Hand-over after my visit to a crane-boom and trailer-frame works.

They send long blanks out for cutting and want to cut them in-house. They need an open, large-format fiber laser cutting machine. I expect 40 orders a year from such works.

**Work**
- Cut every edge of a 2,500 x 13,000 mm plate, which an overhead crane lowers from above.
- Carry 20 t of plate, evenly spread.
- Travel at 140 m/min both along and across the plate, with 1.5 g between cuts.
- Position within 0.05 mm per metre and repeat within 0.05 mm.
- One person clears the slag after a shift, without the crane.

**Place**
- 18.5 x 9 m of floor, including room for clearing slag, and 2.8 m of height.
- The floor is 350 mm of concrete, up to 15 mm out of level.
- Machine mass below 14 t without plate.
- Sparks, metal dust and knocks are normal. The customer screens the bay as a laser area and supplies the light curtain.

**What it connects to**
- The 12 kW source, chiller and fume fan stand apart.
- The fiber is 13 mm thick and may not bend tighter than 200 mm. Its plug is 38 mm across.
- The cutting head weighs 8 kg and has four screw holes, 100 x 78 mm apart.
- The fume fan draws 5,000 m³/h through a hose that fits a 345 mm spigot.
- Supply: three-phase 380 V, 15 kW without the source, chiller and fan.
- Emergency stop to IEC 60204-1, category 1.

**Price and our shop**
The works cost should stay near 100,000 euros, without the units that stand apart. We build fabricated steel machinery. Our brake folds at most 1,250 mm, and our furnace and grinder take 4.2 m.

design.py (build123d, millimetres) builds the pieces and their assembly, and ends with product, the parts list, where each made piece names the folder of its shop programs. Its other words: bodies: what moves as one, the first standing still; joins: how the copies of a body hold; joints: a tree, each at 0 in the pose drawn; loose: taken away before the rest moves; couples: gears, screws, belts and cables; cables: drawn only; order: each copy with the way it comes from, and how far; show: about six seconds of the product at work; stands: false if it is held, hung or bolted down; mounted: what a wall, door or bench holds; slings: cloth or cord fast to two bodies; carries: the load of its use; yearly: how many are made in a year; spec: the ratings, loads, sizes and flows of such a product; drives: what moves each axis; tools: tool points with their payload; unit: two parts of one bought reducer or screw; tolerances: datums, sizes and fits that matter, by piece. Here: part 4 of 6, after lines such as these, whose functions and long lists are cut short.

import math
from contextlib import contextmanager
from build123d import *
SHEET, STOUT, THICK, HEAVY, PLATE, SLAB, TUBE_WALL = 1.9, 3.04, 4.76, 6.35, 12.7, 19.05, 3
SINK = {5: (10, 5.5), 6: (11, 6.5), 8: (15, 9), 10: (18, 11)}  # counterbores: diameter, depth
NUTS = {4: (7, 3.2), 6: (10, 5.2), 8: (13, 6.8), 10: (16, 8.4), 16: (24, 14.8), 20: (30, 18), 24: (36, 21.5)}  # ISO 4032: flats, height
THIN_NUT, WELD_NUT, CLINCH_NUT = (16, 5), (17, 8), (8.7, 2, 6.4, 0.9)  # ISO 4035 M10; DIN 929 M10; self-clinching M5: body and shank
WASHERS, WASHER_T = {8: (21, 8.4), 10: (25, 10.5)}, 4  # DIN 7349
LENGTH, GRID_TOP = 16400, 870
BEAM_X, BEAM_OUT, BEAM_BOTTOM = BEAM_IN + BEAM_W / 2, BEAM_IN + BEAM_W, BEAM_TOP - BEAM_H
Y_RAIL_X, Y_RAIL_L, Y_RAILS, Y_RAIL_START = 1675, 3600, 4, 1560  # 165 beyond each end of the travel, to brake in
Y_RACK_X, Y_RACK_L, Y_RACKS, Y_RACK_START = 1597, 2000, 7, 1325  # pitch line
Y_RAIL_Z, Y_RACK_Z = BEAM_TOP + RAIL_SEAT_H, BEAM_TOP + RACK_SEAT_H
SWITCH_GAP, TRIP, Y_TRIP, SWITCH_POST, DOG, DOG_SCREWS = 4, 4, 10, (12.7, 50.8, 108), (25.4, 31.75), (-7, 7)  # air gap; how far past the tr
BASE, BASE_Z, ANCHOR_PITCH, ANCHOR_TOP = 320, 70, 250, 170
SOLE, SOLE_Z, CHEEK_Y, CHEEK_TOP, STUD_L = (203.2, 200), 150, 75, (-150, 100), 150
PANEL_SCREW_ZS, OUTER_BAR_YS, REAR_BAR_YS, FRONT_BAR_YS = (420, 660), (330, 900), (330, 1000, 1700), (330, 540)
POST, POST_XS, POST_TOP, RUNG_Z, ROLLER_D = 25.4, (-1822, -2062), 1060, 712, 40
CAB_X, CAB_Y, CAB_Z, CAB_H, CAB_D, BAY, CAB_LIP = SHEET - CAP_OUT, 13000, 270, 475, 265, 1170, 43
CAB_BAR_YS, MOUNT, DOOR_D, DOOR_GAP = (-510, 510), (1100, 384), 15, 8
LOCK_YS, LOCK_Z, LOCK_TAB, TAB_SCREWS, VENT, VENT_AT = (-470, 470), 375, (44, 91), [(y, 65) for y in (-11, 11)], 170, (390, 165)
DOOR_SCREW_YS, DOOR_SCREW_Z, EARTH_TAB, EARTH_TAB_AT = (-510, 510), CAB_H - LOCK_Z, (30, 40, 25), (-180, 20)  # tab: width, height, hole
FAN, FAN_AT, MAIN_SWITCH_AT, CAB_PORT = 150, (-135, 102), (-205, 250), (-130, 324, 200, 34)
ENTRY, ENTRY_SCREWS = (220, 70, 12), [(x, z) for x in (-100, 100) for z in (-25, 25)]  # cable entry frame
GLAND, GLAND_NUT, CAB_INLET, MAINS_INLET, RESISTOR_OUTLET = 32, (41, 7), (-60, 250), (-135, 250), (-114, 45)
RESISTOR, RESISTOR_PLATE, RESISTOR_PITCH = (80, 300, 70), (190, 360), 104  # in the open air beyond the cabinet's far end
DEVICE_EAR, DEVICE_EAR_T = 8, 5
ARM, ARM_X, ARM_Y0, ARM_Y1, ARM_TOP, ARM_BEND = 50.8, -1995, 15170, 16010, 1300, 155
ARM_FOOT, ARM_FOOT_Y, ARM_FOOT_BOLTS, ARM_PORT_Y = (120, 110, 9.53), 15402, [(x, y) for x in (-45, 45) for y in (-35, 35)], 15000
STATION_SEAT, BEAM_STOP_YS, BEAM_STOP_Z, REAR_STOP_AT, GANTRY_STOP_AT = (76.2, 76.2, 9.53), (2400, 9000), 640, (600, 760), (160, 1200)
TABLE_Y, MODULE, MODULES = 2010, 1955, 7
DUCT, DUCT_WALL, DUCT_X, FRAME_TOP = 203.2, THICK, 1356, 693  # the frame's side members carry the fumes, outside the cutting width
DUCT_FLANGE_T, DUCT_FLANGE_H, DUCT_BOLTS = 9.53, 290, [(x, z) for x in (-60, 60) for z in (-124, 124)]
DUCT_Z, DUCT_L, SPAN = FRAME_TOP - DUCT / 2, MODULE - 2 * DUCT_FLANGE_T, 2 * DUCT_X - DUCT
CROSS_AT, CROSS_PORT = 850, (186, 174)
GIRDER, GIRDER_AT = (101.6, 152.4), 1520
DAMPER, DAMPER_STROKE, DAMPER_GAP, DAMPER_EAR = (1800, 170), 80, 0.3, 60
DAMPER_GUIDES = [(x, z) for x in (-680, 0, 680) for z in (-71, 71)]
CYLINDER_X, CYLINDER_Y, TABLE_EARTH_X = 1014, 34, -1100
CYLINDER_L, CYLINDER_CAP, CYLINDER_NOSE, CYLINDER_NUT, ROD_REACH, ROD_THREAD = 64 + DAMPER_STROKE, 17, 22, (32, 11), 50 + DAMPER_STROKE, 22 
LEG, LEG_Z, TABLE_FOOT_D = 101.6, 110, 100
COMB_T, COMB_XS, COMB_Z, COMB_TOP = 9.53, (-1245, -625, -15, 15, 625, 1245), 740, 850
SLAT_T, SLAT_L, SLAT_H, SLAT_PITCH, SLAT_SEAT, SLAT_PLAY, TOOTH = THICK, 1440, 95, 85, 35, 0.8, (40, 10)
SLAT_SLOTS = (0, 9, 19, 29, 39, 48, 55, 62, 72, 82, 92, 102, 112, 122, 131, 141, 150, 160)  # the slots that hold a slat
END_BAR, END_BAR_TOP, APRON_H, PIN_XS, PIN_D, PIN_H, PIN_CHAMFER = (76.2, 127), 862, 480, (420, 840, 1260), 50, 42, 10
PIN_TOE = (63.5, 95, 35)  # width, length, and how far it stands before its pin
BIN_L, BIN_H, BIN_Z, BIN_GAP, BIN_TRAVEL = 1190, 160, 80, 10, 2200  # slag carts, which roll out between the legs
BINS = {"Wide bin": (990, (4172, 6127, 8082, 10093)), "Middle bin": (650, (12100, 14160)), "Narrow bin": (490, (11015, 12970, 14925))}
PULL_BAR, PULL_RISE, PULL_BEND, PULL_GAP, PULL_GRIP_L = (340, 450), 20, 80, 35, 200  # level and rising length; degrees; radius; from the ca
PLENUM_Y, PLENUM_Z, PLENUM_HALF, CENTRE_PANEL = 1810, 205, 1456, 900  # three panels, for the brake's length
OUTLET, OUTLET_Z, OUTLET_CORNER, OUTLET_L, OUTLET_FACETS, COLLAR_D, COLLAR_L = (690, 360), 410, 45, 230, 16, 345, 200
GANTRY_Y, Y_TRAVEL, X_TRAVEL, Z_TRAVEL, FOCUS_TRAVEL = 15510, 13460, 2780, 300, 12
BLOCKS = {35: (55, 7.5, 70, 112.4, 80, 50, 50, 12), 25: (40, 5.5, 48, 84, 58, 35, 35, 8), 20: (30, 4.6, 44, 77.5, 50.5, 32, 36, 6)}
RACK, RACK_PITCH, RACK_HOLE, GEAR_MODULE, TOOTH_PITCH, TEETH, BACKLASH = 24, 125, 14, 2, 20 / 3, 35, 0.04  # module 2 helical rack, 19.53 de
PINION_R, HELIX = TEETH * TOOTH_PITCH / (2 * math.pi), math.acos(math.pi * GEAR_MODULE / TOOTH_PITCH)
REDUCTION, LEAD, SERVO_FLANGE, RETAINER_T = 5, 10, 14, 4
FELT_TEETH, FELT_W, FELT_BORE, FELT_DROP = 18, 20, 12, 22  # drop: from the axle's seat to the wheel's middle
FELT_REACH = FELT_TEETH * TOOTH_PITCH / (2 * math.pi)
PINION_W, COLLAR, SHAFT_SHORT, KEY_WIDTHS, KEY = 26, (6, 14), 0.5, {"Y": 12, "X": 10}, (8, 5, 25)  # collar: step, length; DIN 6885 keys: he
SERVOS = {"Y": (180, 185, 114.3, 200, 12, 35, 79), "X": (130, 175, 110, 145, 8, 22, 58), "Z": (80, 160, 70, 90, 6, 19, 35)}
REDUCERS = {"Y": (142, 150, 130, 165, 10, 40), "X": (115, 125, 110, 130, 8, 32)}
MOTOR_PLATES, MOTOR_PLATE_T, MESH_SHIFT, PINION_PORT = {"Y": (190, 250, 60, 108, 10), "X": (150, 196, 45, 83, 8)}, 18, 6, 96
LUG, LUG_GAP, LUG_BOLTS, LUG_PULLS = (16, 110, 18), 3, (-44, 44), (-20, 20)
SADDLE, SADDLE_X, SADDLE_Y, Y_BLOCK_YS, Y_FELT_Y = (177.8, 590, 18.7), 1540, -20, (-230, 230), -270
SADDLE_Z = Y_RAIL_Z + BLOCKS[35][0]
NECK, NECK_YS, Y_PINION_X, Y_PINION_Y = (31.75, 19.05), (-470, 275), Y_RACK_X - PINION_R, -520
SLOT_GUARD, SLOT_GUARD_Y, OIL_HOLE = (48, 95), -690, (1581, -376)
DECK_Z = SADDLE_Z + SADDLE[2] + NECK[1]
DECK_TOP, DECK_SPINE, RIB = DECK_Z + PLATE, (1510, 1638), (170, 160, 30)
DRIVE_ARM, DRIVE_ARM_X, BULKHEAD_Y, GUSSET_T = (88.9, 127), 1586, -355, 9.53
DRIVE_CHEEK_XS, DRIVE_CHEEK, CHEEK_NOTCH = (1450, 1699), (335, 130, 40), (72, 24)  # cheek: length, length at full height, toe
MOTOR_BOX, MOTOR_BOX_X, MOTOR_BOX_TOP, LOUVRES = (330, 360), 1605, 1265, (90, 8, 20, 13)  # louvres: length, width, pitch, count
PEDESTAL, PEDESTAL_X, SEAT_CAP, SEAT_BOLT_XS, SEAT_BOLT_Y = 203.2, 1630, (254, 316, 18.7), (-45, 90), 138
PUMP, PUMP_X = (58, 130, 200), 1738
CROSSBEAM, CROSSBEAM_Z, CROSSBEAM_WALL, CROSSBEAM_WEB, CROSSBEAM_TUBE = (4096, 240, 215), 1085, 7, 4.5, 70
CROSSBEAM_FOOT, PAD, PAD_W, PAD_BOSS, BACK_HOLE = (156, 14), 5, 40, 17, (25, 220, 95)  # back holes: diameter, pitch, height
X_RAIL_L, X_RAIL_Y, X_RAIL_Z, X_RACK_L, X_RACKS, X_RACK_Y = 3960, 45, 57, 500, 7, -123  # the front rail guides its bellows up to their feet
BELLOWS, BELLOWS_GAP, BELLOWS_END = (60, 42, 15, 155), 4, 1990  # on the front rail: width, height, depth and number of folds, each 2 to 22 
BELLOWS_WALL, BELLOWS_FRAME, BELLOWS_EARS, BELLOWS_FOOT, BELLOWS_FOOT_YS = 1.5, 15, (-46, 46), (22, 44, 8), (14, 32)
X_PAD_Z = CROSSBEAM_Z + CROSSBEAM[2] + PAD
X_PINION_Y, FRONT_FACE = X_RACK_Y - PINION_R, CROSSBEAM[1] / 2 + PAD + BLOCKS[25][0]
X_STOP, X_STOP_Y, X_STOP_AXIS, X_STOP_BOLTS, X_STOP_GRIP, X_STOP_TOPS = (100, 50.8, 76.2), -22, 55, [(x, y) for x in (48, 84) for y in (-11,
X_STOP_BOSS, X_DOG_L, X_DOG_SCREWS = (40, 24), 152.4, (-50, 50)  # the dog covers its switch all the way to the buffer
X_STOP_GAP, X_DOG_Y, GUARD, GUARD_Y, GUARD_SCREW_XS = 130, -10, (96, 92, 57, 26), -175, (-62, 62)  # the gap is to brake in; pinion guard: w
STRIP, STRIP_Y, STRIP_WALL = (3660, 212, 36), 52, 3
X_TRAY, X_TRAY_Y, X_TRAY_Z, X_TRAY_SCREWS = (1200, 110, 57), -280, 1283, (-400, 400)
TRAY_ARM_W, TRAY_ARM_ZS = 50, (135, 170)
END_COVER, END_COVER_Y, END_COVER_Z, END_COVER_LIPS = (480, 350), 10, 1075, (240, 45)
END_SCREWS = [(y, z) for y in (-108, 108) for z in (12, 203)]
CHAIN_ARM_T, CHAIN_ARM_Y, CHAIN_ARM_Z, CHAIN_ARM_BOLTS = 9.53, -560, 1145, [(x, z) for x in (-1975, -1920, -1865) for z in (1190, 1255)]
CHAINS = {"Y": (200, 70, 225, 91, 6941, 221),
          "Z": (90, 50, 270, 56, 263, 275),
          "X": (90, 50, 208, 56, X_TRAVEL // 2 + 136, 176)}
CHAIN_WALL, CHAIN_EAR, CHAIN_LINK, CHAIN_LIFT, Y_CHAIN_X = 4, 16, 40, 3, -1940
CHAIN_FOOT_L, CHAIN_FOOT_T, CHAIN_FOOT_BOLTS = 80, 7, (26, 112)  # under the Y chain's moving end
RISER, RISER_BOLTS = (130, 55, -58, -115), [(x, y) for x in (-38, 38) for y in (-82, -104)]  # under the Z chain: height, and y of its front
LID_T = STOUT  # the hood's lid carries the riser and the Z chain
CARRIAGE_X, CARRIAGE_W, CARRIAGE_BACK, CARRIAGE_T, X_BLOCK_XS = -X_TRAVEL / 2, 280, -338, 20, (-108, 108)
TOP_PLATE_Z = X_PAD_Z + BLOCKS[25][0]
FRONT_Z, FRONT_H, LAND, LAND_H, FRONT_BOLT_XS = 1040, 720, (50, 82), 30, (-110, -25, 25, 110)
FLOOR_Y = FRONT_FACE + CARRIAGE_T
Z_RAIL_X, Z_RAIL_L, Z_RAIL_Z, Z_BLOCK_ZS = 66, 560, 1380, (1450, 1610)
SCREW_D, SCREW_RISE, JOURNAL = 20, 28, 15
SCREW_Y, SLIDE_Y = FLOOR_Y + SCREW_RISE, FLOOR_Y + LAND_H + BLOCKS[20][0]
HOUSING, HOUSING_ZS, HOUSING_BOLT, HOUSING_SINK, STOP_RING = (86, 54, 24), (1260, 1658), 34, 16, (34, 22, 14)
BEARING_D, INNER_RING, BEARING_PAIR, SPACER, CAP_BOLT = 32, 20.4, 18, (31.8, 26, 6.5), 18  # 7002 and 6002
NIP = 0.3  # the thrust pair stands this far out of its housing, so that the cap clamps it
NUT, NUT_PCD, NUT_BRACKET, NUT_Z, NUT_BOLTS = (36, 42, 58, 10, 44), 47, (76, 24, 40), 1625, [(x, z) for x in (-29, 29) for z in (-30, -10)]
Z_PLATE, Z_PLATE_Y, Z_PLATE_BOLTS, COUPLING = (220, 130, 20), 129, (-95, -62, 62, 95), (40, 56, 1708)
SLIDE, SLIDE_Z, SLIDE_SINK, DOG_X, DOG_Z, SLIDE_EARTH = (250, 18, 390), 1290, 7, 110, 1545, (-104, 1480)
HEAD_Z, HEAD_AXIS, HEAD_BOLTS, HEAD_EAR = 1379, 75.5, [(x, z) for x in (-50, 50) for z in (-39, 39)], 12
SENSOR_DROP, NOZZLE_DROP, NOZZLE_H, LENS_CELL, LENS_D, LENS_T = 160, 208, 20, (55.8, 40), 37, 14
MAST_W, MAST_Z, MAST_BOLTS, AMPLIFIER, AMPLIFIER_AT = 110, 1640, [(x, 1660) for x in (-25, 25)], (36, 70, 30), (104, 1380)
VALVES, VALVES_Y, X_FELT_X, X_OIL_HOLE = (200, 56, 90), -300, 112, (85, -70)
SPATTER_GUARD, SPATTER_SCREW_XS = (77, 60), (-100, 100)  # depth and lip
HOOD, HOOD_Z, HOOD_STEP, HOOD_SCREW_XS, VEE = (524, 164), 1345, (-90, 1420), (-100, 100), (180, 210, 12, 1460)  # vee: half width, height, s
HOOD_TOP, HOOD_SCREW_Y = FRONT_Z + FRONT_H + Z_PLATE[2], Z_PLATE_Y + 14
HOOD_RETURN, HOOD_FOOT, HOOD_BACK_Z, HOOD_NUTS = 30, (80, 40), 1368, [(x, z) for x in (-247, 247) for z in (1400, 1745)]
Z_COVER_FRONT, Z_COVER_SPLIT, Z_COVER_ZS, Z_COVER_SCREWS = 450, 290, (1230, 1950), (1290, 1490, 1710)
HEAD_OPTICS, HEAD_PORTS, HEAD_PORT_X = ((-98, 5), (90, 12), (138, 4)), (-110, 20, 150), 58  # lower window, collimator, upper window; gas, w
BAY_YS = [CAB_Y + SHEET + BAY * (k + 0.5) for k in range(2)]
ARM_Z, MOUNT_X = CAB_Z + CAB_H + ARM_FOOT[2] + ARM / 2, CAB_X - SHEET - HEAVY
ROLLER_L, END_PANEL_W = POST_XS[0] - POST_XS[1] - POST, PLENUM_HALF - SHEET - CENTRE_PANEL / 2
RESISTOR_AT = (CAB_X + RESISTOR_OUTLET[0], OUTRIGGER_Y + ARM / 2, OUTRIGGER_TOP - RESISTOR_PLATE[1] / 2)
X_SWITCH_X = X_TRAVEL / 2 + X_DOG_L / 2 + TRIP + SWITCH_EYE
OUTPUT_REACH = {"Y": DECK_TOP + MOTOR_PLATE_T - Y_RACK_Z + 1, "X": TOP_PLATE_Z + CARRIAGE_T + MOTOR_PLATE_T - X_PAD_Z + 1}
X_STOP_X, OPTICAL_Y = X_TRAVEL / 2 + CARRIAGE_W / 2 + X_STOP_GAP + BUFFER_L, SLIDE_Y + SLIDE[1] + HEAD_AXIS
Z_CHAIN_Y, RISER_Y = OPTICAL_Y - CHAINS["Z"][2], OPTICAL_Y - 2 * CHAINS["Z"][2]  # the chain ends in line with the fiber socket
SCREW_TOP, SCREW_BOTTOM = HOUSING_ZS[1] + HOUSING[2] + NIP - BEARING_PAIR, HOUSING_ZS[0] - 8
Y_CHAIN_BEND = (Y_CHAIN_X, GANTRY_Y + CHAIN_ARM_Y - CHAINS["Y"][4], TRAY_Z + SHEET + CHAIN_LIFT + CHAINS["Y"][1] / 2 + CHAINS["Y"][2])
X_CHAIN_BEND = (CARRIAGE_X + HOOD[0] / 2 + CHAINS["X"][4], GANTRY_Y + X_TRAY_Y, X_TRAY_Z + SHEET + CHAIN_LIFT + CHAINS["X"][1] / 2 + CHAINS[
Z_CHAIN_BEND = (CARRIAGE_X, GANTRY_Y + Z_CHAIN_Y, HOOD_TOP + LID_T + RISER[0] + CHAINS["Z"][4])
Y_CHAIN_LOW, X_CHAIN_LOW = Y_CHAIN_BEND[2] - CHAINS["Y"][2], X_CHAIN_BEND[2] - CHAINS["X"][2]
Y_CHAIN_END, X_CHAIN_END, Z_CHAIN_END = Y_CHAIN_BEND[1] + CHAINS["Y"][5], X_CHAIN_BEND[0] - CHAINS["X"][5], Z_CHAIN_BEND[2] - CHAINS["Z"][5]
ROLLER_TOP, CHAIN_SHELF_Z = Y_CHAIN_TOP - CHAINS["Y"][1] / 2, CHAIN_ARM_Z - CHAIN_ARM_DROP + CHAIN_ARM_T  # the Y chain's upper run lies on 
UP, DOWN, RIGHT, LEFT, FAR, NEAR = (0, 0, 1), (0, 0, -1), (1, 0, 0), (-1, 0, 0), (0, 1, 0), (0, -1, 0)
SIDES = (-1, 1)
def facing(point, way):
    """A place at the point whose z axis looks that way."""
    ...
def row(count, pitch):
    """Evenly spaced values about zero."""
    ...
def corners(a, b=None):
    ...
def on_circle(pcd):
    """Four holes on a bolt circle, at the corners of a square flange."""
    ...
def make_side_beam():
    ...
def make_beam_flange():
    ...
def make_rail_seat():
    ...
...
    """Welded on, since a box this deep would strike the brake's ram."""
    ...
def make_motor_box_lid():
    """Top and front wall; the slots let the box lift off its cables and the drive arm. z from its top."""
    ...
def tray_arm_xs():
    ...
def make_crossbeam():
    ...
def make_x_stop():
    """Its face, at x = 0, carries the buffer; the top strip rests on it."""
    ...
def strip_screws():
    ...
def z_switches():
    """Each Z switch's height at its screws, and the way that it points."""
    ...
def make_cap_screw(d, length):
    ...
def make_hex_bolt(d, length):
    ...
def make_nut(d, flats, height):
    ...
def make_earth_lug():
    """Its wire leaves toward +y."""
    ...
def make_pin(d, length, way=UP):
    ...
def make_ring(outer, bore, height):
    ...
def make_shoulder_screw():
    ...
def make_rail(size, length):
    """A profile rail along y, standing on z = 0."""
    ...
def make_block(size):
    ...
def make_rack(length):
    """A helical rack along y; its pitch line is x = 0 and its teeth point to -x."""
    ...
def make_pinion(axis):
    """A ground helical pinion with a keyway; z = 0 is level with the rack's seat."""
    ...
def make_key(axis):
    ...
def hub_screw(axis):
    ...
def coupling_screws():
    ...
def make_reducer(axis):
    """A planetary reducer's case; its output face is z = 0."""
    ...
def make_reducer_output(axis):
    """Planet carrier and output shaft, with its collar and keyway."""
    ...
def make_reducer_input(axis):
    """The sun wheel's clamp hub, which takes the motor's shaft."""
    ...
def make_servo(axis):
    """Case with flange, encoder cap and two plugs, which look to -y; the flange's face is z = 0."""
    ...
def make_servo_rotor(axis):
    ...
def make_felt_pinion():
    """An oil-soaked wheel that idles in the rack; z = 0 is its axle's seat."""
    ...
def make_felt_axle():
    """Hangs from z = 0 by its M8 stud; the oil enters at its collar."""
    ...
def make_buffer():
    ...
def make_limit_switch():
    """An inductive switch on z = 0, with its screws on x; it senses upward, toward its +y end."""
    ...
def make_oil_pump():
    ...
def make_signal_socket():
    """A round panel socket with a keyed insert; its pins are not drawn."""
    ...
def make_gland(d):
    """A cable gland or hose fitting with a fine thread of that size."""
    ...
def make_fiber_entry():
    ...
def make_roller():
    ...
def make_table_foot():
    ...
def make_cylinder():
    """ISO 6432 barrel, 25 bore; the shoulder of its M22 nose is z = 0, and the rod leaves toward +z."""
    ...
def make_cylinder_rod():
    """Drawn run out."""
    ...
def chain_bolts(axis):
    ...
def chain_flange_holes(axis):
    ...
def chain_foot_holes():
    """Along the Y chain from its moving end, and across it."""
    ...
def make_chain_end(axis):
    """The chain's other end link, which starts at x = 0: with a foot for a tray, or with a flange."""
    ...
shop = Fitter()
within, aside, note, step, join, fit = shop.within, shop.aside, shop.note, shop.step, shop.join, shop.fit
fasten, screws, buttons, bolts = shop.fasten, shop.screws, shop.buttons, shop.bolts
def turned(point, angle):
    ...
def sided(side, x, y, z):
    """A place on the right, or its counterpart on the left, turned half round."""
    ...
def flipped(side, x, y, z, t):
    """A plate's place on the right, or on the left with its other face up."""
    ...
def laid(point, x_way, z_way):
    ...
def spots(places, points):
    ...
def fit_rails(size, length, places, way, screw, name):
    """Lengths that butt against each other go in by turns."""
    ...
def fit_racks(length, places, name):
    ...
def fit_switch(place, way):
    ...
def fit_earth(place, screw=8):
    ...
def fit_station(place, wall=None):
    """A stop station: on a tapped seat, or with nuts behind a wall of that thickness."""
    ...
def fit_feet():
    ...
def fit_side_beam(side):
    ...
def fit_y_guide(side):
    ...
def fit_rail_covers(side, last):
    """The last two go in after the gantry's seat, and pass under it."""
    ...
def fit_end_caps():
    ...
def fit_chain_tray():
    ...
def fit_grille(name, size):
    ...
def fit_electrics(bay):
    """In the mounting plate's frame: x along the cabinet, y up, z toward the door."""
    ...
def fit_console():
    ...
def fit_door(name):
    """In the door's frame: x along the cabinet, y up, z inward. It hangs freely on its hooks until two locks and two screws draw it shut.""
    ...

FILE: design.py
def fit_cabinet():
    front, middle = CAB_X - CAB_D, CAB_Z + CAB_H / 2
    earth_tab = Vector(CAB_X + EARTH_TAB_AT[0], BAY_YS[0] + EARTH_TAB_AT[1], CAB_Z + SHEET)
    with aside("cabinet", (LEFT, 500)):
        shell = fit("Fan wall", [(CAB_X, CAB_Y, CAB_Z)])
        for name, y in zip(("Drive bay", "Control bay"), BAY_YS):
            with aside("bay", (FAR, 30)):
                shell = fit(name, [(CAB_X, y, CAB_Z)], to=shell)
                for s in SIDES:
                    fit("Mullion", [laid((front + SHEET, y + s * BAY / 2, middle), RIGHT, (0, 0, -s))], ((0, s, 0), 60), to=shell)
        fit("Cabinet end", [(CAB_X, BAY_YS[1] + BAY / 2, CAB_Z)], (FAR, 30), to=shell)
        fit("Earth tab", [earth_tab], (UP, 60), (LEFT, CAB_D), to=["Drive bay-1"])
        entry = laid((CAB_X + CAB_PORT[0], CAB_Y + SHEET, CAB_Z + CAB_PORT[1]), RIGHT, FAR)
        fit("Entry frame", [entry], (FAR, 60), (LEFT, CAB_D))
        buttons(5, 12, NEAR, spots([entry], [(x, y, -SHEET) for x, y in ENTRY_SCREWS]))
        for way, points in ((NEAR, [(CAB_X + x, CAB_Y, CAB_Z + z) for x, z in (CAB_INLET, MAINS_INLET)]), (UP, [(ARM_X, ARM_PORT_Y, CAB_Z + CAB_H)]),
                            (FAR, [(CAB_X + RESISTOR_OUTLET[0], BAY_YS[1] + BAY / 2 + SHEET, CAB_Z + RESISTOR_OUTLET[1])])):
            fasten("Cable gland", way, points)
            fasten("Gland nut", -Vector(way), [Vector(p) - Vector(way) * SHEET for p in points], 45, *[(UP, 40)] * (way == FAR), (LEFT, CAB_D))
    for bay, (name, y) in enumerate(zip(("Drive plate", "Control plate"), BAY_YS)):
        fit(name, [(MOUNT_X, y, middle)], (LEFT, CAB_D + 20))
        screws(6, 20, LEFT, [(MOUNT_X, y + u, z) for u in CAB_BAR_YS for z in PANEL_SCREW_ZS])
        with within(laid((MOUNT_X, y, middle), NEAR, LEFT)):
            fit_electrics(bay)
    fit_earth(laid(earth_tab + (0, 0, EARTH_TAB[2]), RIGHT, NEAR))
    with within(laid(RESISTOR_AT, LEFT, FAR)):
        fit("Braking resistor", [(x, 0, HEAVY) for x in row(2, RESISTOR_PITCH)], (UP, 100))
        screws(5, 10, UP, [(x, y, HEAVY + DEVICE_EAR_T) for x, y in resistor_screws()])
    with within(laid((CAB_X + FAN_AT[0], CAB_Y, CAB_Z + FAN_AT[1]), RIGHT, NEAR)):
        fit_grille("Filter fan", FAN)
    with within(laid((CAB_X + MAIN_SWITCH_AT[0], CAB_Y, CAB_Z + MAIN_SWITCH_AT[1]), RIGHT, NEAR)):
        fit("Main switch", [(0, 0, 0)], (UP, 90))
        fasten("Tapping screw", UP, [(x, y, 4) for x, y in corners(24)], 20)
    fit_console()
    locks = [(bay + y, CAB_Z + LOCK_Z) for bay in BAY_YS for y in LOCK_YS]
    fit("Lock tab", [(front + SHEET, y, z) for y, z in locks], (DOWN, 40), (LEFT, 40))
    lower = [(bay + y, CAB_Z + DOOR_SCREW_Z) for bay in BAY_YS for y in DOOR_SCREW_YS]
    fit("Lock tab", [laid((front + SHEET, y, z), RIGHT, DOWN) for y, z in lower], (UP, 40), (LEFT, 40))
    buttons(5, 8, LEFT, [(front, y + u, z + s * v) for s, tabs in zip(SIDES, (lower, locks)) for y, z in tabs for u, v in TAB_SCREWS])
    for side, name, y in zip((1, -1), ("Drive door", "Control door"), BAY_YS):
        with within(laid((front - DOOR_D, y, middle), FAR, RIGHT)):
            fit_door(name)
        with within(laid((front - DOOR_D, y + side * VENT_AT[0], CAB_Z + VENT_AT[1]), NEAR, LEFT)):
            fit_grille("Exhaust filter", VENT)
    fit("Door lock", [laid((front - DOOR_D, y, z), NEAR, LEFT) for y, z in locks], (LEFT, 40))
    fasten("Door screw", LEFT, [(front - DOOR_D, y, z) for y, z in lower], 40)


# Table

def weld_module():
    """Returns the cross duct, the girder and the combs."""
    ducts = fit("Side duct", [Location((side * DUCT_X, MODULE / 2, DUCT_Z), (0, 90 - 90 * side, 0)) for side in SIDES])
    for side, duct in zip(SIDES, ducts):
        fit("Duct flange", [(side * DUCT_X, 0, DUCT_Z)], (NEAR, 30), to=[duct])
        fit("Duct flange", [(side * DUCT_X, MODULE - DUCT_FLANGE_T, DUCT_Z)], (FAR, 30), to=[duct])
        for y in (CROSS_AT, GIRDER_AT):
            leg = fit("Leg", [(side * DUCT_X, y, LEG_Z)], (DOWN, 30), to=[duct])
            fit("Leg plate", [(side * DUCT_X, y, LEG_Z)], (DOWN, 30), to=leg)
    cross = fit("Cross duct", [(0, CROSS_AT, DUCT_Z)], (UP, DUCT + 30), to=ducts)
    girder = fit("Girder", [(0, GIRDER_AT, FRAME_TOP - GIRDER[1] / 2)], (UP, DUCT), to=ducts)
    fit("Cylinder bracket", [(CYLINDER_X, CROSS_AT - DUCT / 2, DUCT_Z)], (NEAR, 30), to=cross)
    combs = fit("Comb", [(x, MODULE / 2, FRAME_TOP) for x in COMB_XS], (UP, 30))
    join(combs, cross + girder)
    for y, member, wall in ((CROSS_AT, cross, DUCT_WALL), (GIRDER_AT, girder, HEAVY)):
        fit("Shield pin", [(x, y, FRAME_TOP - wall) for x in shield_xs()], (UP, 30), to=member)
    feet = [(side * DUCT_X, y) for side in SIDES for y in (CROSS_AT, GIRDER_AT)]
    with aside("table feet", (DOWN, 80)):
        fit("Table foot", [(x, y, 0) for x, y in feet])
        fasten("Nut M20", UP, [(x, y, LEG_Z - SLAB - NUTS[20][1]) for x, y in feet], 100)
    return cross, girder, combs


def fit_damper(zone):
    """In the frame of the cross duct's near face."""
    body, ear, nose = f"damper {zone}", DAMPER[0] / 2, (CYLINDER_X + THICK, -CYLINDER_Y, 0)
    step(note("Air cylinder", facing(nose, LEFT)) + note("Piston rod", facing(nose, LEFT), body=body), (NEAR, 200))
    fasten("Cylinder nut", LEFT, [(CYLINDER_X, -CYLINDER_Y, 0)], ROD_REACH + 10)
    with within(body=body):
        fasten("Thin nut M10x1.25", LEFT, [(ear + THIN_NUT[1], -CYLINDER_Y, 0)])
        fit("Damper", [(0, -DAMPER_GAP, 0)], (LEFT, 30), (NEAR, 200))
        fasten("Thin nut M10x1.25", LEFT, [(ear - STOUT, -CYLINDER_Y, 0)])
    fasten("Shoulder screw", NEAR, [(x, 0, z) for x, z in DAMPER_GUIDES])
    fit_earth(laid((TABLE_EARTH_X, 0, 0), LEFT, NEAR))


def bolt_ducts(y, nuts=True):
    for way in (UP, DOWN):
        points = [(side * DUCT_X + x, y + DUCT_FLANGE_T, DUCT_Z + z) for side in SIDES for x, z in DUCT_BOLTS if z * way[2] > 0]
        if nuts:
            bolts(10, 30, FAR, points, 2 * DUCT_FLANGE_T, *[(way, 250)] * (y < TABLE_Y + MODULES * MODULE))
        else:
            screws(10, 25, FAR, points, (way, 250))


def weld_plenum():
    centre = fit("Outlet panel", [(0, PLENUM_Y, PLENUM_Z)])
    for side in SIDES:
        panel = fit("End panel", [(side * (CENTRE_PANEL + END_PANEL_W) / 2, PLENUM_Y, PLENUM_Z)], ((side, 0, 0), 30), to=centre)
        fit("Plenum end", [(side * (PLENUM_HALF - SHEET / 2), PLENUM_Y, PLENUM_Z)], ((side, 0, 0), 30), to=panel)
        with aside("plenum back", (FAR, 30)):
            back = fit("Plenum back", [sided(side, 0, TABLE_Y - THICK / 2, PLENUM_Z)], to=panel + centre)
            fasten("Weld nut", NEAR, [(side * DUCT_X + x, TABLE_Y - THICK, DUCT_Z + z) for x, z in DUCT_BOLTS], to=back)
    with within(Location((0, PLENUM_Y, OUTLET_Z))):
        flange = fit("Outlet flange", [(0, 0, 0)], (NEAR, 30), to=centre)
        halves = [name for roll, way in ((0, UP), (180, DOWN)) for name in fit("Outlet half", [Location((0, -STOUT, 0), (0, roll, 0))], (way, 30), to=flange)]
        join(halves[:1], halves[1:])
        ring = fit("Outlet ring", [(0, -STOUT - OUTLET_L, 0)], (NEAR, 30), to=halves)
        fit("Outlet collar", [(0, -2 * STOUT - OUTLET_L, 0)], (NEAR, 30), to=ring)


def fit_table():
    """Returns each module's cross duct, girder and combs."""
    modules, end = [], TABLE_Y + MODULES * MODULE
    for k in range(MODULES):
        with within(Location((0, TABLE_Y + k * MODULE, 0))):
            with aside("table module", (UP, 1000)):
                modules.append(weld_module())
                with within(Location((0, CROSS_AT - DUCT / 2, DUCT_Z))):
                    fit_damper(k + 1)
        if k:
            bolt_ducts(TABLE_Y + k * MODULE)
    with aside("end bar", (FAR, 100), (UP, 600)):
        y = end + DUCT_FLANGE_T + END_BAR[0] / 2
        bar = fit("End bar", [(0, y, END_BAR_TOP - END_BAR[1] / 2)])
        fit("Duct blank", [(side * DUCT_X, end, DUCT_Z) for side in SIDES], (NEAR, 30), to=bar)
        fit("Apron", [(0, end + DUCT_FLANGE_T, END_BAR_TOP)], (NEAR, 30), to=bar)
        for x in PIN_XS:
            toe = fit("Pin toe", [(x, y - PIN_D / 2 - PIN_TOE[2], END_BAR_TOP)], (UP, 30), to=bar)
            fasten("Stop pin", UP, [(x, y, END_BAR_TOP + PLATE)], to=toe)
    bolt_ducts(end)
    with aside("plenum", (NEAR, 100), (UP, 800)):
        weld_plenum()
    bolt_ducts(TABLE_Y, nuts=False)
    return modules


def lay_table(modules):
    """Shields and slats only lie in their places."""
    for k, (cross, girder, _) in enumerate(modules):
        for name, y, member in (("Heat shield", CROSS_AT, cross), ("Girder shield", GIRDER_AT, girder)):
            fit(name, [(x, TABLE_Y + k * MODULE + y, FRAME_TOP) for x in shield_xs()], (UP, 300), to=member, how="rests")
    slats = [(side, slot) for slot in SLAT_SLOTS for side in SIDES]
    names = fit("Slat", [sided(side, 0, TABLE_Y + (slot + 0.5) * SLAT_PITCH, GRID_TOP) for side, slot in slats], (UP, 150))
    for name, (side, slot) in zip(names, slats):
        combs = modules[slot * SLAT_PITCH // MODULE][2]
        join([name], [comb for comb, x in zip(combs, COMB_XS) if x * side > 0], "rests")


def carts():
    return [(f"cart {y} {'right' if side > 0 else 'left'}", name, side, y) for name, (_, ys) in BINS.items() for y in ys for side in SIDES]


def fit_bins():
    for body, name, side, y in carts():
        with within(sided(side, (BIN_L + BIN_GAP) / 2, y, BIN_Z), body), aside("cart", (RIGHT, BIN_TRAVEL)):
            tub = fit(name, [(0, 0, 0)])
            for castor, u in zip(("Castor", "Swivel castor"), row(2, BIN_L - 200)):
                fit(castor, [(u, v, 0) for v in row(2, BINS[name][0] - 160)], (DOWN, 30), to=tub)
            bend = BIN_L / 2 + PULL_GAP, 0, -POST / 2
            bar = fit("Pull bar", [bend], (DOWN, 30), to=tub)
            with within(Location(bend, (0, -PULL_RISE, 0))):
                fit("Pull grip", [(PULL_BAR[1] + POST / 2, 0, 0)], (RIGHT, 30), to=bar)


# Gantry

def fit_felt(name, along, drop):
    """In the frame of its axle's seat, with the rack toward +x and its seat that far below. It stands that far along from one of the rack's teeth."""
    phase = math.degrees(((drop - FELT_DROP - RACK / 2) * math.tan(HELIX) - along) / FELT_REACH)
    step(note("Felt axle", (0, 0, 0)) + note("Felt pinion", turned((0, 0, 0), phase), body=f"{name} felt"), (DOWN, 30))


def fit_seat(side):
    with aside("gantry seat", ((-side, 0, 0), MESH_SHIFT), (UP, 400)):
        saddle = fit("Saddle", [sided(side, SADDLE_X, SADDLE_Y, SADDLE_Z)])
        neck = fit("Neck", [(side * Y_PINION_X, 0, DECK_Z - NECK[1])], (UP, 30), to=saddle)
        deck = fit("Deck", [flipped(side, Y_PINION_X, 0, DECK_Z, PLATE)], (UP, 30), to=neck)
        fit("Slot guard", [(side * Y_PINION_X, SLOT_GUARD_Y, DECK_Z)], (DOWN, 30), to=deck)
        pedestal = fit("Pedestal", [(side * PEDESTAL_X, 0, DECK_TOP)], (UP, 30), to=deck)
        fit("Seat rib", [(side * DRIVE_ARM_X, PEDESTAL / 2, DECK_TOP)], (UP, 250), to=deck + pedestal)
        arm = fit("Drive arm", [(side * DRIVE_ARM_X, -PEDESTAL / 2, DECK_TOP + DRIVE_ARM[1] / 2)], (UP, 250), to=deck + pedestal)
        bulkhead = fit("Drive bulkhead", [(side * sum(DRIVE_CHEEK_XS) / 2, BULKHEAD_Y, DECK_TOP)], (UP, 250), to=deck + arm)
        fit("Drive cheek", [(side * x, BULKHEAD_Y, DECK_TOP) for x in DRIVE_CHEEK_XS], (UP, 250), to=deck + bulkhead)
        fit("Seat cap", [flipped(side, PEDESTAL_X, 0, CROSSBEAM_Z, -SEAT_CAP[2])], (UP, 30), to=pedestal)
        with within(sided(side, Y_RACK_X - FELT_REACH, SADDLE_Y + Y_FELT_Y, SADDLE_Z)):
            fit_felt("right" if side > 0 else "left", side * (GANTRY_Y + SADDLE_Y + Y_FELT_Y - Y_RACK_START), SADDLE_Z - Y_RACK_Z)
    screws(8, 20, UP, [(side * (SADDLE_X + x), SADDLE_Y + y, SADDLE_Z + SADDLE[2] - SINK[8][1]) for x, y in saddle_screws()])

def fit_drive(axis, name, along, plugs):
    """In the motor plate's frame, with the rack toward +x. The pinion stands that far along a rack from one of its teeth."""
    (w, _, x, y, screw), (_, length, _, pcd, bolt, shaft), (*_, motor_pcd, motor_bolt, _, shaft_l) = MOTOR_PLATES[axis], REDUCERS[axis], SERVOS[axis]
    t, phase, end = MOTOR_PLATE_T, -math.degrees(along / PINION_R), MOTOR_PLATE_T - OUTPUT_REACH[axis]
    pinion, rotor = f"{name} pinion", f"{name} rotor"
    with aside("drive", (LEFT, MESH_SHIFT), (UP, 500)):
        fit(f"{axis} motor plate", [(0, 0, 0)])
        output = note(f"{axis} reducer output", turned((0, 0, t), phase), body=pinion)
        step(note(f"{axis} reducer", (0, 0, t)) + output + note(f"{axis} reducer input", (0, 0, t), body=rotor), (UP, 130))
        screws(bolt, 25, DOWN, [(u, v, SINK[bolt][1]) for u, v in on_circle(pcd)])
        with within(turned((0, 0, end), phase), pinion):
            fit(f"{axis} sleeve", [(0, 0, PINION_W)], (DOWN, 110))
            fit(f"{axis} key", [(shaft / 2 - KEY[1], 0, SHAFT_SHORT)], (RIGHT, 20))
            fit(f"{axis} pinion", [(0, 0, 1)], (DOWN, 40), to=output, how="press")
            fasten(f"{axis} retainer", DOWN, [(0, 0, 0)])
            fasten("Pinion screw with thread lock", DOWN, [(0, 0, -RETAINER_T)])
    fasten(f"Thick washer {screw}", UP, [(u, v, t) for u, v in corners(x, y)])
    screws(screw, 35, UP, [(u, v, t + WASHER_T) for u, v in corners(x, y)])
    lug = w / 2 + LUG_GAP + LUG[0] / 2
    fit("Mesh lug", [(lug, 0, 0)], (UP, 40))
    screws(6, 30, UP, [(lug, v, LUG[2]) for v in LUG_BOLTS])
    fasten("Bolt M8x35", RIGHT, [(lug + LUG[0] / 2, v, LUG[2] / 2) for v in LUG_PULLS], 40)  # a spanner sets the mesh from above
    motor = turned((0, 0, t + length), plugs)
    spindle = note(f"{axis} servo rotor", motor, body=rotor)
    step(note(f"{axis} servo", motor) + spindle, (UP, shaft_l + 20))
    join(spindle, [f"{axis} reducer input-{len(shop.places[f'{axis} reducer input'])}"], "clamp")
    with within(body=rotor):
        fasten("Screw M6x20", FAR, [Vector(hub_screw(axis)) + (0, 0, t)], 110)
    screws(motor_bolt, 35, UP, [(u, v, t + length + SERVO_FLANGE) for u, v in on_circle(motor_pcd)])


def fit_y_drive(side):
    with within(sided(side, Y_PINION_X, Y_PINION_Y, DECK_TOP)):
        fit_drive("Y", "right" if side > 0 else "left", side * (GANTRY_Y + Y_PINION_Y - Y_RACK_START), 90 + 90 * side)
    if side < 0:
        fit("Oil pump", [(-PUMP_X, Y_PINION_Y, DECK_TOP)], (UP, 450))
        screws(6, 16, UP, [(-PUMP_X, Y_PINION_Y + y, DECK_TOP + 4) for y in row(2, PUMP[1] + 2 * DEVICE_EAR)])


def fit_motor_box(side):
    with within(Location((side * MOTOR_BOX_X, Y_PINION_Y, 0))):
        with aside("motor box", (UP, 450)):
            box = fit("Motor box", [(0, 0, DECK_Z)])
            wall = fit("Motor box side", [(0, 0, DECK_Z)], (RIGHT, 30), to=box)
            fit("Motor box lid", [(0, 0, MOTOR_BOX_TOP)], (FAR, 30), (UP, 30), to=box + wall)
        for s in SIDES:
            buttons(5, 12, (s, 0, 0), [(x + s * SHEET, y, DECK_Z + PLATE / 2) for x, y in motor_box_screws() if x * s > 0])


def fit_crossbeam():
    w, top = CROSSBEAM[1], CROSSBEAM_Z + CROSSBEAM[2]
    beam = fit("Crossbeam", [(0, 0, CROSSBEAM_Z)], (UP, 400))
    dowels = fasten("Seat dowel", UP, [(side * (PEDESTAL_X + sum(SEAT_BOLT_XS) / 2), -SEAT_BOLT_Y, CROSSBEAM_Z - CROSSBEAM_FOOT[1]) for side in SIDES], 40)
    join(dowels, beam, "press")
    screws(10, 30, UP, [(side * (PEDESTAL_X + x), y, CROSSBEAM_Z + CROSSBEAM_FOOT[1]) for side in SIDES for x, y in seat_bolts()])
    for rail, way in ((laid((0, X_RAIL_Y, X_PAD_Z), NEAR, UP), UP), (laid((0, w / 2 + PAD, CROSSBEAM_Z + X_RAIL_Z), UP, FAR), FAR)):
        fit_rails(25, X_RAIL_L, [rail], way, 25, "X rail")
        fit("X block", [rail * Location((0, CARRIAGE_X + x, 0)) for x in X_BLOCK_XS], (LEFT, 790), body="carriage")
    fit_racks(X_RACK_L, [turned((x, X_RACK_Y, X_PAD_Z), 90) for x in row(X_RACKS, X_RACK_L)], "X rack")
    for side in SIDES:
        with within(sided(side, X_STOP_X, X_STOP_Y, top)):
            fit("X stop", [(0, 0, 0)], (UP, 100))
            screws(8, 60, UP, [(x, y, X_STOP_GRIP) for x, y in X_STOP_BOLTS])
            fasten("Buffer", LEFT, [(0, 0, X_STOP_AXIS)], 25)
        fit_switch(laid((side * X_SWITCH_X, X_DOG_Y, top), (0, side, 0), UP), UP)


def fit_x_tray():
    back, foot = -CROSSBEAM[1] / 2, CHAIN_WALL + CHAIN_LIFT + SHEET
    fit("Tray arm", [(x, back, X_TRAY_Z) for x in tray_arm_xs()], (NEAR, 30), (UP, 200))
    screws(6, 12, NEAR, [(x, back - THICK, CROSSBEAM_Z + z) for x in tray_arm_xs() for z in TRAY_ARM_ZS])
    fit("X anchor tray", [(0, X_TRAY_Y, X_TRAY_Z)], (UP, 100))
    fit("X tray", [(side * X_TRAY[0], X_TRAY_Y, X_TRAY_Z) for side in SIDES], (UP, 100))
    buttons(4, 8, UP, [(x, X_TRAY_Y, X_TRAY_Z + SHEET) for x in tray_arm_xs()])
    fit("X chain end", [turned((X_CHAIN_END, X_TRAY_Y, X_CHAIN_LOW), 180)], (UP, 100))
    bolts(6, 16, UP, [(X_CHAIN_END - CHAIN_LINK - CHAIN_EAR / 2, X_TRAY_Y + y, X_TRAY_Z + foot) for y in chain_bolts("X")], foot)


def chain_screws(axis, place):
    """The screws' seats on the flange of a chain's carried end."""
    _, _, r, _, run, _ = CHAINS[axis]
    return spots([place], [(run - CHAIN_WALL, u, r + v) for u, v in chain_flange_holes(axis)])


def fit_y_chain():
    fit("Chain arm", [(Y_CHAIN_X, -CROSSBEAM[1] / 2, CHAIN_ARM_Z)], (UP, 250))
    screws(6, 20, NEAR, [(x, -CROSSBEAM[1] / 2 - CHAIN_ARM_T, z) for x, z in CHAIN_ARM_BOLTS])
    chain = turned((Y_CHAIN_X, Y_CHAIN_BEND[1] - GANTRY_Y, Y_CHAIN_BEND[2]), 90)
    fit("Y chain", [chain], (UP, 700))
    screws(6, 16, UP, [(Y_CHAIN_X + x, CHAIN_ARM_Y + y, CHAIN_SHELF_Z + CHAIN_FOOT_T) for y, x in chain_foot_holes()])


def fit_bellows():
    for side, name in zip(SIDES, ("Left bellows", "Right bellows")):
        with within(laid((0, CROSSBEAM[1] / 2 + PAD, CROSSBEAM_Z + X_RAIL_Z), (0, 0, side), FAR)):
            edge = side * CARRIAGE_X + CARRIAGE_W / 2
            bellows, ends = note(name, (0, edge + BELLOWS_FRAME, 0)), note("Bellows frame", (0, edge, 0), body="carriage") + note("Bellows foot", (0, BELLOWS_END, 0))
            step(bellows + ends, (UP, 100))
            join(bellows, ends, "glue")
            screws(6, 20, UP, [(0, BELLOWS_END + y, BELLOWS_FOOT[2]) for y in BELLOWS_FOOT_YS])
            with within(body="carriage"):
                screws(5, 25, FAR, [(x, edge + BELLOWS_FRAME, BLOCKS[25][0] + CARRIAGE_T / 2) for x in BELLOWS_EARS])


def fit_gantry_covers():
    fit("Top strip", [(0, STRIP_Y, CROSSBEAM_Z + CROSSBEAM[2] + X_STOP[2])], (UP, 450))
    fasten("Screw M6x16", UP, [(x, STRIP_Y + y, CROSSBEAM_Z + CROSSBEAM[2] + X_STOP[2] + STRIP_WALL) for x, y in strip_screws()], STRIP[2] + 20)
    for side, name in zip(SIDES, ("Left end cover", "Right end cover")):
        x, outward = side * (CROSSBEAM[0] / 2 + SHEET), (side, 0, 0)
        with aside("end cover", (outward, 300)):
            fit(name, [laid((x, END_COVER_Y, END_COVER_Z + END_COVER[1] / 2), (0, -side, 0), (-side, 0, 0))])
            fit_station(laid((x - side * GANTRY_STOP_AT[0], END_COVER_Y + END_COVER[0] / 2, GANTRY_STOP_AT[1]), LEFT, FAR), SHEET)
        buttons(6, 12, outward, [(x, y, CROSSBEAM_Z + z) for y, z in END_SCREWS])


# Carriage and Z unit

def fit_bearings(name, zs, way):
    for z in zs:
        outer, inner = note(f"{name} outer ring", (0, 0, z)), note(f"{name} inner ring", (0, 0, z), body="screw")
        step(outer + inner, (way, 90))
        join(inner, ["Ball screw-1"], "press")


def fit_housing(z, way, bearing, seats):
    """The bearings go in from the screw's end, and the cap shuts them in."""
    place, h = laid((0, 0, z), (way[2], 0, 0), way), HOUSING[2]
    with aside("housing", (way, 120)):
        housing = fit("Screw housing", [place])
        fit("Stop ring", [place * Location((0, 0, -STOP_RING[2]))], (-Vector(way), 30), to=housing, how="glue")
    fit_bearings(bearing, seats, way)
    if len(seats) == 1:
        fit("Bearing spacer", [place * Location((0, 0, h - SPACER[2]))], (way, 30))
    else:
        h += NIP
    fit("Bearing cap", [place * Location((0, 0, h))], (way, 60))
    screws(4, 12, way, spots([place], [(x, y, h + THICK) for x, y in corners(CAP_BOLT)]))


def fit_screw_unit():
    """In the ball screw's frame."""
    step(note("Ball screw", (0, 0, SCREW_TOP), body="screw") + note("Ball nut", (0, 0, NUT_Z), body="slide"))
    with within(body="slide"):
        fit("Nut bracket", [(0, 0, NUT_Z)], (DOWN, 420))
        screws(6, 25, UP, [(x, y, NUT_Z + NUT[3]) for x, y in on_circle(NUT_PCD)])
    fit_housing(HOUSING_ZS[0], DOWN, "Floating bearing", [SCREW_BOTTOM - BEARING_PAIR / 2])
    fit_housing(HOUSING_ZS[1], UP, "Thrust bearing", [SCREW_TOP, SCREW_TOP + BEARING_PAIR / 2])
    fasten("Bearing lock nut", UP, [(0, 0, SCREW_TOP + BEARING_PAIR)], 60, body="screw")
    fit("Coupling", [(0, 0, COUPLING[2])], (UP, 30), to=["Ball screw-1"], how="clamp", body="screw")


def fit_z_axis():
    seat, top, (*_, pcd, screw, _, shaft_l) = FLOOR_Y + LAND_H, FRONT_Z + FRONT_H, SERVOS["Z"]
    for side in SIDES:
        rail = laid((side * Z_RAIL_X, seat, Z_RAIL_Z), LEFT, FAR)
        fit_rails(20, Z_RAIL_L, [rail], FAR, 20, "Z rail")
        fit("Z block", [rail * Location((0, z - Z_RAIL_Z, 0)) for z in Z_BLOCK_ZS], (UP, 360), body="slide")
    with within(Location((0, SCREW_Y, 0))):
        with aside("screw unit", (FAR, 120)):
            fit_screw_unit()
        screws(6, 55, FAR, [(s * HOUSING_BOLT, HOUSING[1] - SCREW_RISE - HOUSING_SINK, z + k * HOUSING[2] / 2) for s in SIDES for k, z in zip(SIDES, HOUSING_ZS)])
        fit("Z motor plate", [(0, 0, top)], (UP, 30))
        screws(6, 25, UP, [(x, FRONT_FACE + CARRIAGE_T / 2 - SCREW_Y, HOOD_TOP - SINK[6][1]) for x in Z_PLATE_BOLTS])
        motor = turned((0, 0, HOOD_TOP), 90)
        rotor = note("Z servo rotor", motor, body="screw")
        step(note("Z servo", motor) + rotor, (UP, shaft_l + 20))
        join(rotor, ["Coupling-1"], "clamp")
        with within(body="screw"):
            fasten("Screw M4x12", FAR, [(x, y, COUPLING[2] + z) for x, y, z in coupling_screws()], 60)
        screws(screw, 30, UP, [(x, y, HOOD_TOP + SERVO_FLANGE) for x, y in on_circle(pcd)])
    for z, way in z_switches():
        fit_switch(laid((DOG_X, FLOOR_Y, z), (-way, 0, 0), FAR), FAR)


def fit_head():
    """In the frame of the optical axis, level with the head's screws."""
    cell = [note("Lens cell", (0, 0, 0), body="lens"), note("Focusing lens", (0, 0, 0), (0, 0, LENS_CELL[1] - LENS_T), body="lens")]
    optics = [note(name, (0, 0, z)) for name, (z, _) in zip(("Lower window", "Collimator", "Upper window"), HEAD_OPTICS)]
    tip = [note("Lock ring", (0, 0, -SENSOR_DROP)), note("Ceramic ring", (0, 0, NOZZLE_H - NOZZLE_DROP)), note("Nozzle", (0, 0, -NOZZLE_DROP))]
    step(note("Cutting head", (0, -HEAD_AXIS, 0)) + [name for names in cell + optics + tip for name in names], (FAR, 100))
    screws(6, 25, FAR, [(x, HEAD_EAR - HEAD_AXIS, z) for x, z in HEAD_BOLTS])


def fit_slide():
    front, seat = SLIDE_Y + SLIDE[1], SLIDE_Y + SLIDE[1] - SLIDE_SINK
    with aside("slide", (FAR, 120)):
        fit("Slide plate", [(0, SLIDE_Y, SLIDE_Z)])
        fit("Z dog", [laid((DOG_X, SLIDE_Y, DOG_Z), LEFT, FAR)], (NEAR, 30))
        screws(5, 20, FAR, [(DOG_X, seat, DOG_Z + z) for z in DOG_SCREWS])
    screws(5, 16, FAR, [(s * Z_RAIL_X + u, seat, z + v) for s in SIDES for z in Z_BLOCK_ZS for u, v in block_holes(20)])
    screws(6, 25, FAR, [(x, front - SINK[6][1], NUT_Z + z) for x, z in NUT_BOLTS])
    fit("Chain mast", [(0, front, MAST_Z)], (FAR, 100))
    screws(6, 16, FAR, [(x, front + HEAVY, z) for x, z in MAST_BOLTS])
    fit_earth(laid((SLIDE_EARTH[0], front, SLIDE_EARTH[1]), LEFT, FAR), 12)
    link = laid((0, Z_CHAIN_Y + CHAINS["Z"][2], Z_CHAIN_END), DOWN, NEAR)
    fit("Z chain end", [link], (UP, 100))
    screws(6, 12, UP, spots([link], [(CHAIN_LINK - CHAIN_WALL, u, v) for u, v in chain_flange_holes("Z")]))
    with within(Location((0, front + HEAD_AXIS, HEAD_Z))):
        fit_head()
    fit("Height amplifier", [laid((AMPLIFIER_AT[0], front, AMPLIFIER_AT[1]), LEFT, FAR)], (FAR, 150))
    screws(5, 12, FAR, [(AMPLIFIER_AT[0], front + DEVICE_EAR_T, AMPLIFIER_AT[1] + z) for z in row(2, AMPLIFIER[1] + 2 * DEVICE_EAR)])


def fit_carriage():
    top = TOP_PLATE_Z + CARRIAGE_T
    with aside("top plate", (NEAR, 4.5), (UP, 200)):
        fit("Top plate", [(0, 0, TOP_PLATE_Z)])
        with within(turned((X_FELT_X, X_RACK_Y - FELT_REACH, TOP_PLATE_Z), 90)):
            fit_felt("X", -CARRIAGE_X - X_FELT_X, TOP_PLATE_Z - X_PAD_Z)
        fit("X dog", [turned((0, X_DOG_Y, TOP_PLATE_Z), 90)], (DOWN, 30))
        screws(5, 25, UP, [(x, X_DOG_Y, top - SINK[5][1]) for x in X_DOG_SCREWS])
    screws(6, 20, UP, [(x + v, X_RAIL_Y + u, top - SINK[6][1]) for x in X_BLOCK_XS for u, v in block_holes(25)])
    with aside("front plate", (FAR, 100)):
        fit("Front plate", [(0, FRONT_FACE, FRONT_Z)])
        fit("Spatter guard", [(0, FRONT_FACE, FRONT_Z)], (DOWN, 70))
        buttons(5, 12, DOWN, [(x, FRONT_FACE + CARRIAGE_T / 2, FRONT_Z - SHEET) for x in SPATTER_SCREW_XS])
    screws(6, 20, FAR, [(x + v, FLOOR_Y - SINK[6][1], CROSSBEAM_Z + X_RAIL_Z + u) for x in X_BLOCK_XS for u, v in block_holes(25)])
    screws(8, 30, FAR, [(x, FLOOR_Y - SINK[8][1], top - CARRIAGE_T / 2) for x in FRONT_BOLT_XS])
    with within(turned((0, X_PINION_Y, top), 90)):
        fit_drive("X", "X", -CARRIAGE_X, 0)
    fit("Pinion guard", [(0, GUARD_Y, TOP_PLATE_Z)], (DOWN, 80), (RIGHT, 200), (NEAR, 400))
    buttons(5, 12, DOWN, [(x, GUARD_Y, TOP_PLATE_Z - SHEET) for x in GUARD_SCREW_XS])
    fit("Gas valves", [turned((0, VALVES_Y, top), 90)], (UP, 150))
    screws(6, 16, UP, [(x, VALVES_Y, top + 4) for x in row(2, VALVES[0] + 2 * DEVICE_EAR)])


def fit_hood():
    x_chain, z_chain = turned((X_CHAIN_BEND[0] - CARRIAGE_X, X_TRAY_Y, X_CHAIN_BEND[2]), 180), laid((0, Z_CHAIN_Y, Z_CHAIN_BEND[2]), DOWN, NEAR)
    with aside("hood", (UP, 700)):
        lid = fit("Hood lid", [(0, CARRIAGE_BACK - SHEET, HOOD_TOP)])
        for side, name in zip(SIDES, ("Left hood side", "Right hood side")):
            with aside("hood side", (DOWN, 30)):
                wall = fit(name, [(0, CARRIAGE_BACK, HOOD_Z)], to=lid)
                fasten("Clinch nut", FAR, [(x, CARRIAGE_BACK, z) for x, z in HOOD_NUTS if x * side > 0], to=wall, how="press")
        fit("Chain riser", [(0, RISER_Y, HOOD_TOP + LID_T)], (UP, 30))
        bolts(6, 16, UP, [(x, RISER_Y + y, HOOD_TOP + LID_T + HEAVY) for x, y in RISER_BOLTS], HEAVY + LID_T)
        fit("X chain", [x_chain], (RIGHT, 100))
        bolts(6, 16, RIGHT, chain_screws("X", x_chain), CHAIN_WALL + SHEET)
        fit("Z chain", [z_chain], (UP, 100))
        screws(6, 12, UP, chain_screws("Z", z_chain))
    buttons(6, 12, NEAR, [(x, CARRIAGE_BACK - SHEET, TOP_PLATE_Z + CARRIAGE_T / 2) for x in HOOD_SCREW_XS])
    fit("Hood back", [(0, CARRIAGE_BACK - SHEET, HOOD_BACK_Z)], (NEAR, 30))
    buttons(5, 8, NEAR, [(x, CARRIAGE_BACK - 2 * SHEET, z) for x, z in HOOD_NUTS])


def fit_z_cover():
    place = (0, FRONT_FACE, Z_COVER_ZS[1])
    fit("Z cover back", [place], (UP, 5), (RIGHT, HOOD[0]))
    buttons(6, 16, UP, [(x, HOOD_SCREW_Y, HOOD_TOP + LID_T + SHEET) for x in HOOD_SCREW_XS])
    with aside("Z cover", (FAR, 320)):
        cover = fit("Z cover", [place])
        for side in SIDES:
            fit("Z cover side", [(side * (CARRIAGE_W + SHEET) / 2, *place[1:])], ((side, 0, 0), 30), to=cover)
    for side in SIDES:
        buttons(5, 12, (side, 0, 0), [(side * (CARRIAGE_W / 2 + SHEET), FRONT_FACE + CARRIAGE_T / 2, z) for z in Z_COVER_SCREWS])


def fit_machine():
    gantry, carriage = Location((0, GANTRY_Y, 0)), Location((CARRIAGE_X, GANTRY_Y, 0))
    fit_feet()
    for side in SIDES:
        fit_side_beam(side)
        fit_y_guide(side)
        fit_rail_covers(side, last=False)
    modules = fit_table()
    with within(gantry, "gantry"):
        for side in SIDES:
            fit_seat(side)
            fit_y_drive(side)
    for side in SIDES:
        fit_rail_covers(side, last=True)
    fit_end_caps()
    lay_table(modules)
    fit_chain_tray()
    with within(gantry, "gantry"):
        for side in SIDES:
            fit_motor_box(side)
        fit_crossbeam()
        fit_x_tray()
    with within(carriage, "carriage"):
        fit_carriage()
    with within(gantry, "gantry"):
        fit_y_chain()
        fit_bellows()
        fit_gantry_covers()
    with within(carriage, "carriage"):
        fit_z_axis()
        with within(body="slide"):
            fit_slide()
        fit_hood()
        fit_z_cover()
    fit_cabinet()
    for y in BEAM_STOP_YS:
        fit_station(laid((BEAM_OUT + STATION_SEAT[2], y, BEAM_STOP_Z), FAR, RIGHT))
    fit_bins()


fit_machine()


def copies(name, piece):
    return [place * piece for place in shop.places[name]]


if __name__ == "__main__":
    assembly = Compound(children=[
        *copies("Anchor", make_pin(20, ANCHOR_TOP, DOWN)),  # Anchor
        *copies("Base plate", make_base_plate()),  # Base plate
        *copies("Levelling stud", make_pin(24, STUD_L, DOWN)),  # Levelling stud
        *copies("Side beam", make_side_beam()),  # Side beam
        *copies("Beam flange", make_beam_flange()),  # Beam flange
        *copies("Rail seat", make_rail_seat()),  # Rail seat
        *copies("Rack seat", make_rack_seat()),  # Rack seat
        *copies("Foot cheek", make_foot_cheek()),  # Foot cheek
        *copies("Foot sole", make_foot_sole()),  # Foot sole
        *copies("Outer bar", make_outer_bar()),  # Outer bar
        *copies("Inner bar", make_inner_bar()),  # Inner bar
        *copies("Tray bracket", make_tray_bracket()),  # Tray bracket
        *copies("Switch post", make_switch_post()),  # Switch post
        *copies("Flange dowel", make_pin(12, 36)),  # Flange dowel
        *copies("Outrigger", make_outrigger()),  # Outrigger
        *copies("Outrigger post", make_outrigger_post()),  # Outrigger post
        *copies("Arm seat", make_arm_seat()),  # Arm seat
        *copies("Resistor plate", make_resistor_plate()),  # Resistor plate
        *copies("Station seat", make_station_seat()),  # Station seat
        *copies("Y rail", make_rail(35, Y_RAIL_L)),  # Y rail
        *copies("Y rack", make_rack(Y_RACK_L)),  # Y rack
        *copies("Y block", make_block(35)),  # Y block
        *copies("Y stop", make_y_stop()),  # Y stop
        *copies("Buffer", make_buffer()),  # Buffer
        *copies("Limit switch", make_limit_switch()),  # Limit switch
        *copies("Saddle", make_saddle()),  # Saddle
        *copies("Neck", make_neck()),  # Neck
        *copies("Deck", make_deck()),  # Deck
        *copies("Slot guard", make_slot_guard()),  # Slot guard
        *copies("Pedestal", make_pedestal()),  # Pedestal
        *copies("Seat rib", make_seat_rib()),  # Seat rib
        *copies("Drive arm", make_drive_arm()),  # Drive arm
        *copies("Drive bulkhead", make_drive_bulkhead()),  # Drive bulkhead
        *copies("Drive cheek", make_drive_cheek()),  # Drive cheek
        *copies("Seat cap", make_seat_cap()),  # Seat cap
        *copies("Felt pinion", make_felt_pinion()),  # Felt pinion
        *copies("Felt axle", make_felt_axle()),  # Felt axle
        *copies("Y motor plate", make_y_motor_plate()),  # Y motor plate
        *copies("Y reducer output", make_reducer_output("Y")),  # Y reducer output
        *copies("Y reducer", make_reducer("Y")),  # Y reducer
        *copies("Y reducer input", make_reducer_input("Y")),  # Y reducer input
        *copies("Y sleeve", make_y_sleeve()),  # Y sleeve
        *copies("Y key", make_key("Y")),  # Y key
        *copies("Y pinion", make_pinion("Y")),  # Y pinion
        *copies("Y retainer", make_ring(REDUCERS["Y"][5] + 10, 10.5, RETAINER_T)),  # Y retainer
        *copies("Pinion screw with thread lock", make_cap_screw(10, 20)),  # Pinion screw with thread lock
        *copies("Thick washer 10", make_ring(*WASHERS[10], WASHER_T)),  # Thick washer 10
        *copies("Mesh lug", make_mesh_lug()),  # Mesh lug
        *copies("Y servo rotor", make_servo_rotor("Y")),  # Y servo rotor
        *copies("Y servo", make_servo("Y")),  # Y servo
        *copies("Oil pump", make_oil_pump()),  # Oil pump
        *copies("Outer rail cover", make_outer_rail_cover()),  # Outer rail cover
        *copies("End post", make_end_post()),  # End post
        *copies("Bolt M6x12", make_hex_bolt(6, 12)),  # Bolt M6x12
        *copies("Bolt M6x16", make_hex_bolt(6, 16)),  # Bolt M6x16
        *copies("Bolt M8x35", make_hex_bolt(8, 35)),  # Bolt M8x35
        *copies("Inner rail cover", make_inner_rail_cover()),  # Inner rail cover
        *copies("Nose", make_nose()),  # Nose
        *copies("Rear inner panel", make_rear_inner_panel()),  # Rear inner panel
        *copies("Station panel", make_station_panel()),  # Station panel
        *copies("Left outer panel", make_left_outer_panel()),  # Left outer panel
        *copies("Panel trim", make_panel_trim()),  # Panel trim
        *copies("Right outer panel", make_right_outer_panel()),  # Right outer panel
        *copies("Front inner panel", make_front_inner_panel()),  # Front inner panel
        *copies("Side duct", make_side_duct()),  # Side duct
        *copies("Duct flange", make_duct_flange()),  # Duct flange
        *copies("Leg", make_leg()),  # Leg
        *copies("Leg plate", make_leg_plate()),  # Leg plate
        *copies("Cross duct", make_cross_duct()),  # Cross duct
        *copies("Girder", make_girder()),  # Girder
        *copies("Cylinder bracket", make_cylinder_bracket()),  # Cylinder bracket
        *copies("Comb", make_comb()),  # Comb
        *copies("Table foot", make_table_foot()),  # Table foot
        *copies("Air cylinder", make_cylinder()),  # Air cylinder
        *copies("Piston rod", make_cylinder_rod()),  # Piston rod
        *copies("Cylinder nut", make_nut(22, *CYLINDER_NUT)),  # Cylinder nut
        *copies("Thin nut M10x1.25", make_nut(10, *THIN_NUT)),  # Thin nut M10x1.25
        *copies("Damper", make_damper()),  # Damper

        *copies("Shoulder screw", make_shoulder_screw()),  # Shoulder screw
        *copies("Earth lug", make_earth_lug()),  # Earth lug
        *copies("End bar", make_end_bar()),  # End bar
        *copies("Duct blank", make_duct_blank()),  # Duct blank
        *copies("Apron", make_apron()),  # Apron
        *copies("Stop pin", make_stop_pin()),  # Stop pin
        *copies("Pin toe", make_pin_toe()),  # Pin toe
        *copies("Outlet panel", make_outlet_panel()),  # Outlet panel
        *copies("End panel", make_end_panel()),  # End panel
        *copies("Plenum end", make_plenum_end()),  # Plenum end
        *copies("Plenum back", make_plenum_back()),  # Plenum back
        *copies("Weld nut", make_nut(10, *WELD_NUT)),  # Weld nut
        *copies("Outlet flange", make_outlet_flange()),  # Outlet flange
        *copies("Outlet half", make_outlet_half()),  # Outlet half
        *copies("Outlet ring", make_outlet_ring()),  # Outlet ring
        *copies("Outlet collar", make_outlet_collar()),  # Outlet collar
        *copies("Heat shield", make_heat_shield()),  # Heat shield
        *copies("Girder shield", make_girder_shield()),  # Girder shield
        *copies("Shield pin", make_shield_pin()),  # Shield pin
        *copies("Slat", make_slat()),  # Slat
        *copies("Stringer", make_stringer()),  # Stringer
        *copies("Service box", make_service_box()),  # Service box
        *copies("Service plate", make_service_plate()),  # Service plate
        *copies("Hose fitting", make_gland(20)),  # Hose fitting
        *copies("Signal socket", make_signal_socket()),  # Signal socket
        *copies("Fiber entry", make_fiber_entry()),  # Fiber entry
        *copies("End tray", make_end_tray()),  # End tray
        *copies("Tray", make_tray()),  # Tray
        *copies("Anchor tray", make_anchor_tray()),  # Anchor tray
        *copies("Frame foot", make_frame_foot()),  # Frame foot
        *copies("Inner post", make_inner_post()),  # Inner post
        *copies("Rung", make_rung()),  # Rung
        *copies("Outer post", make_outer_post()),  # Outer post
        *copies("Roller", make_roller()),  # Roller
        *copies("Y chain end", make_chain_end("Y")),  # Y chain end
        *copies("Motor box", make_motor_box()),  # Motor box
        *copies("Motor box side", make_motor_box_side()),  # Motor box side
        *copies("Motor box lid", make_motor_box_lid()),  # Motor box lid
        *copies("Crossbeam", make_crossbeam()),  # Crossbeam
        *copies("Seat dowel", make_pin(8, 28)),  # Seat dowel
        *copies("X rail", make_rail(25, X_RAIL_L)),  # X rail
        *copies("X block", make_block(25)),  # X block
        *copies("X rack", make_rack(X_RACK_L)),  # X rack
        *copies("X stop", make_x_stop()),  # X stop
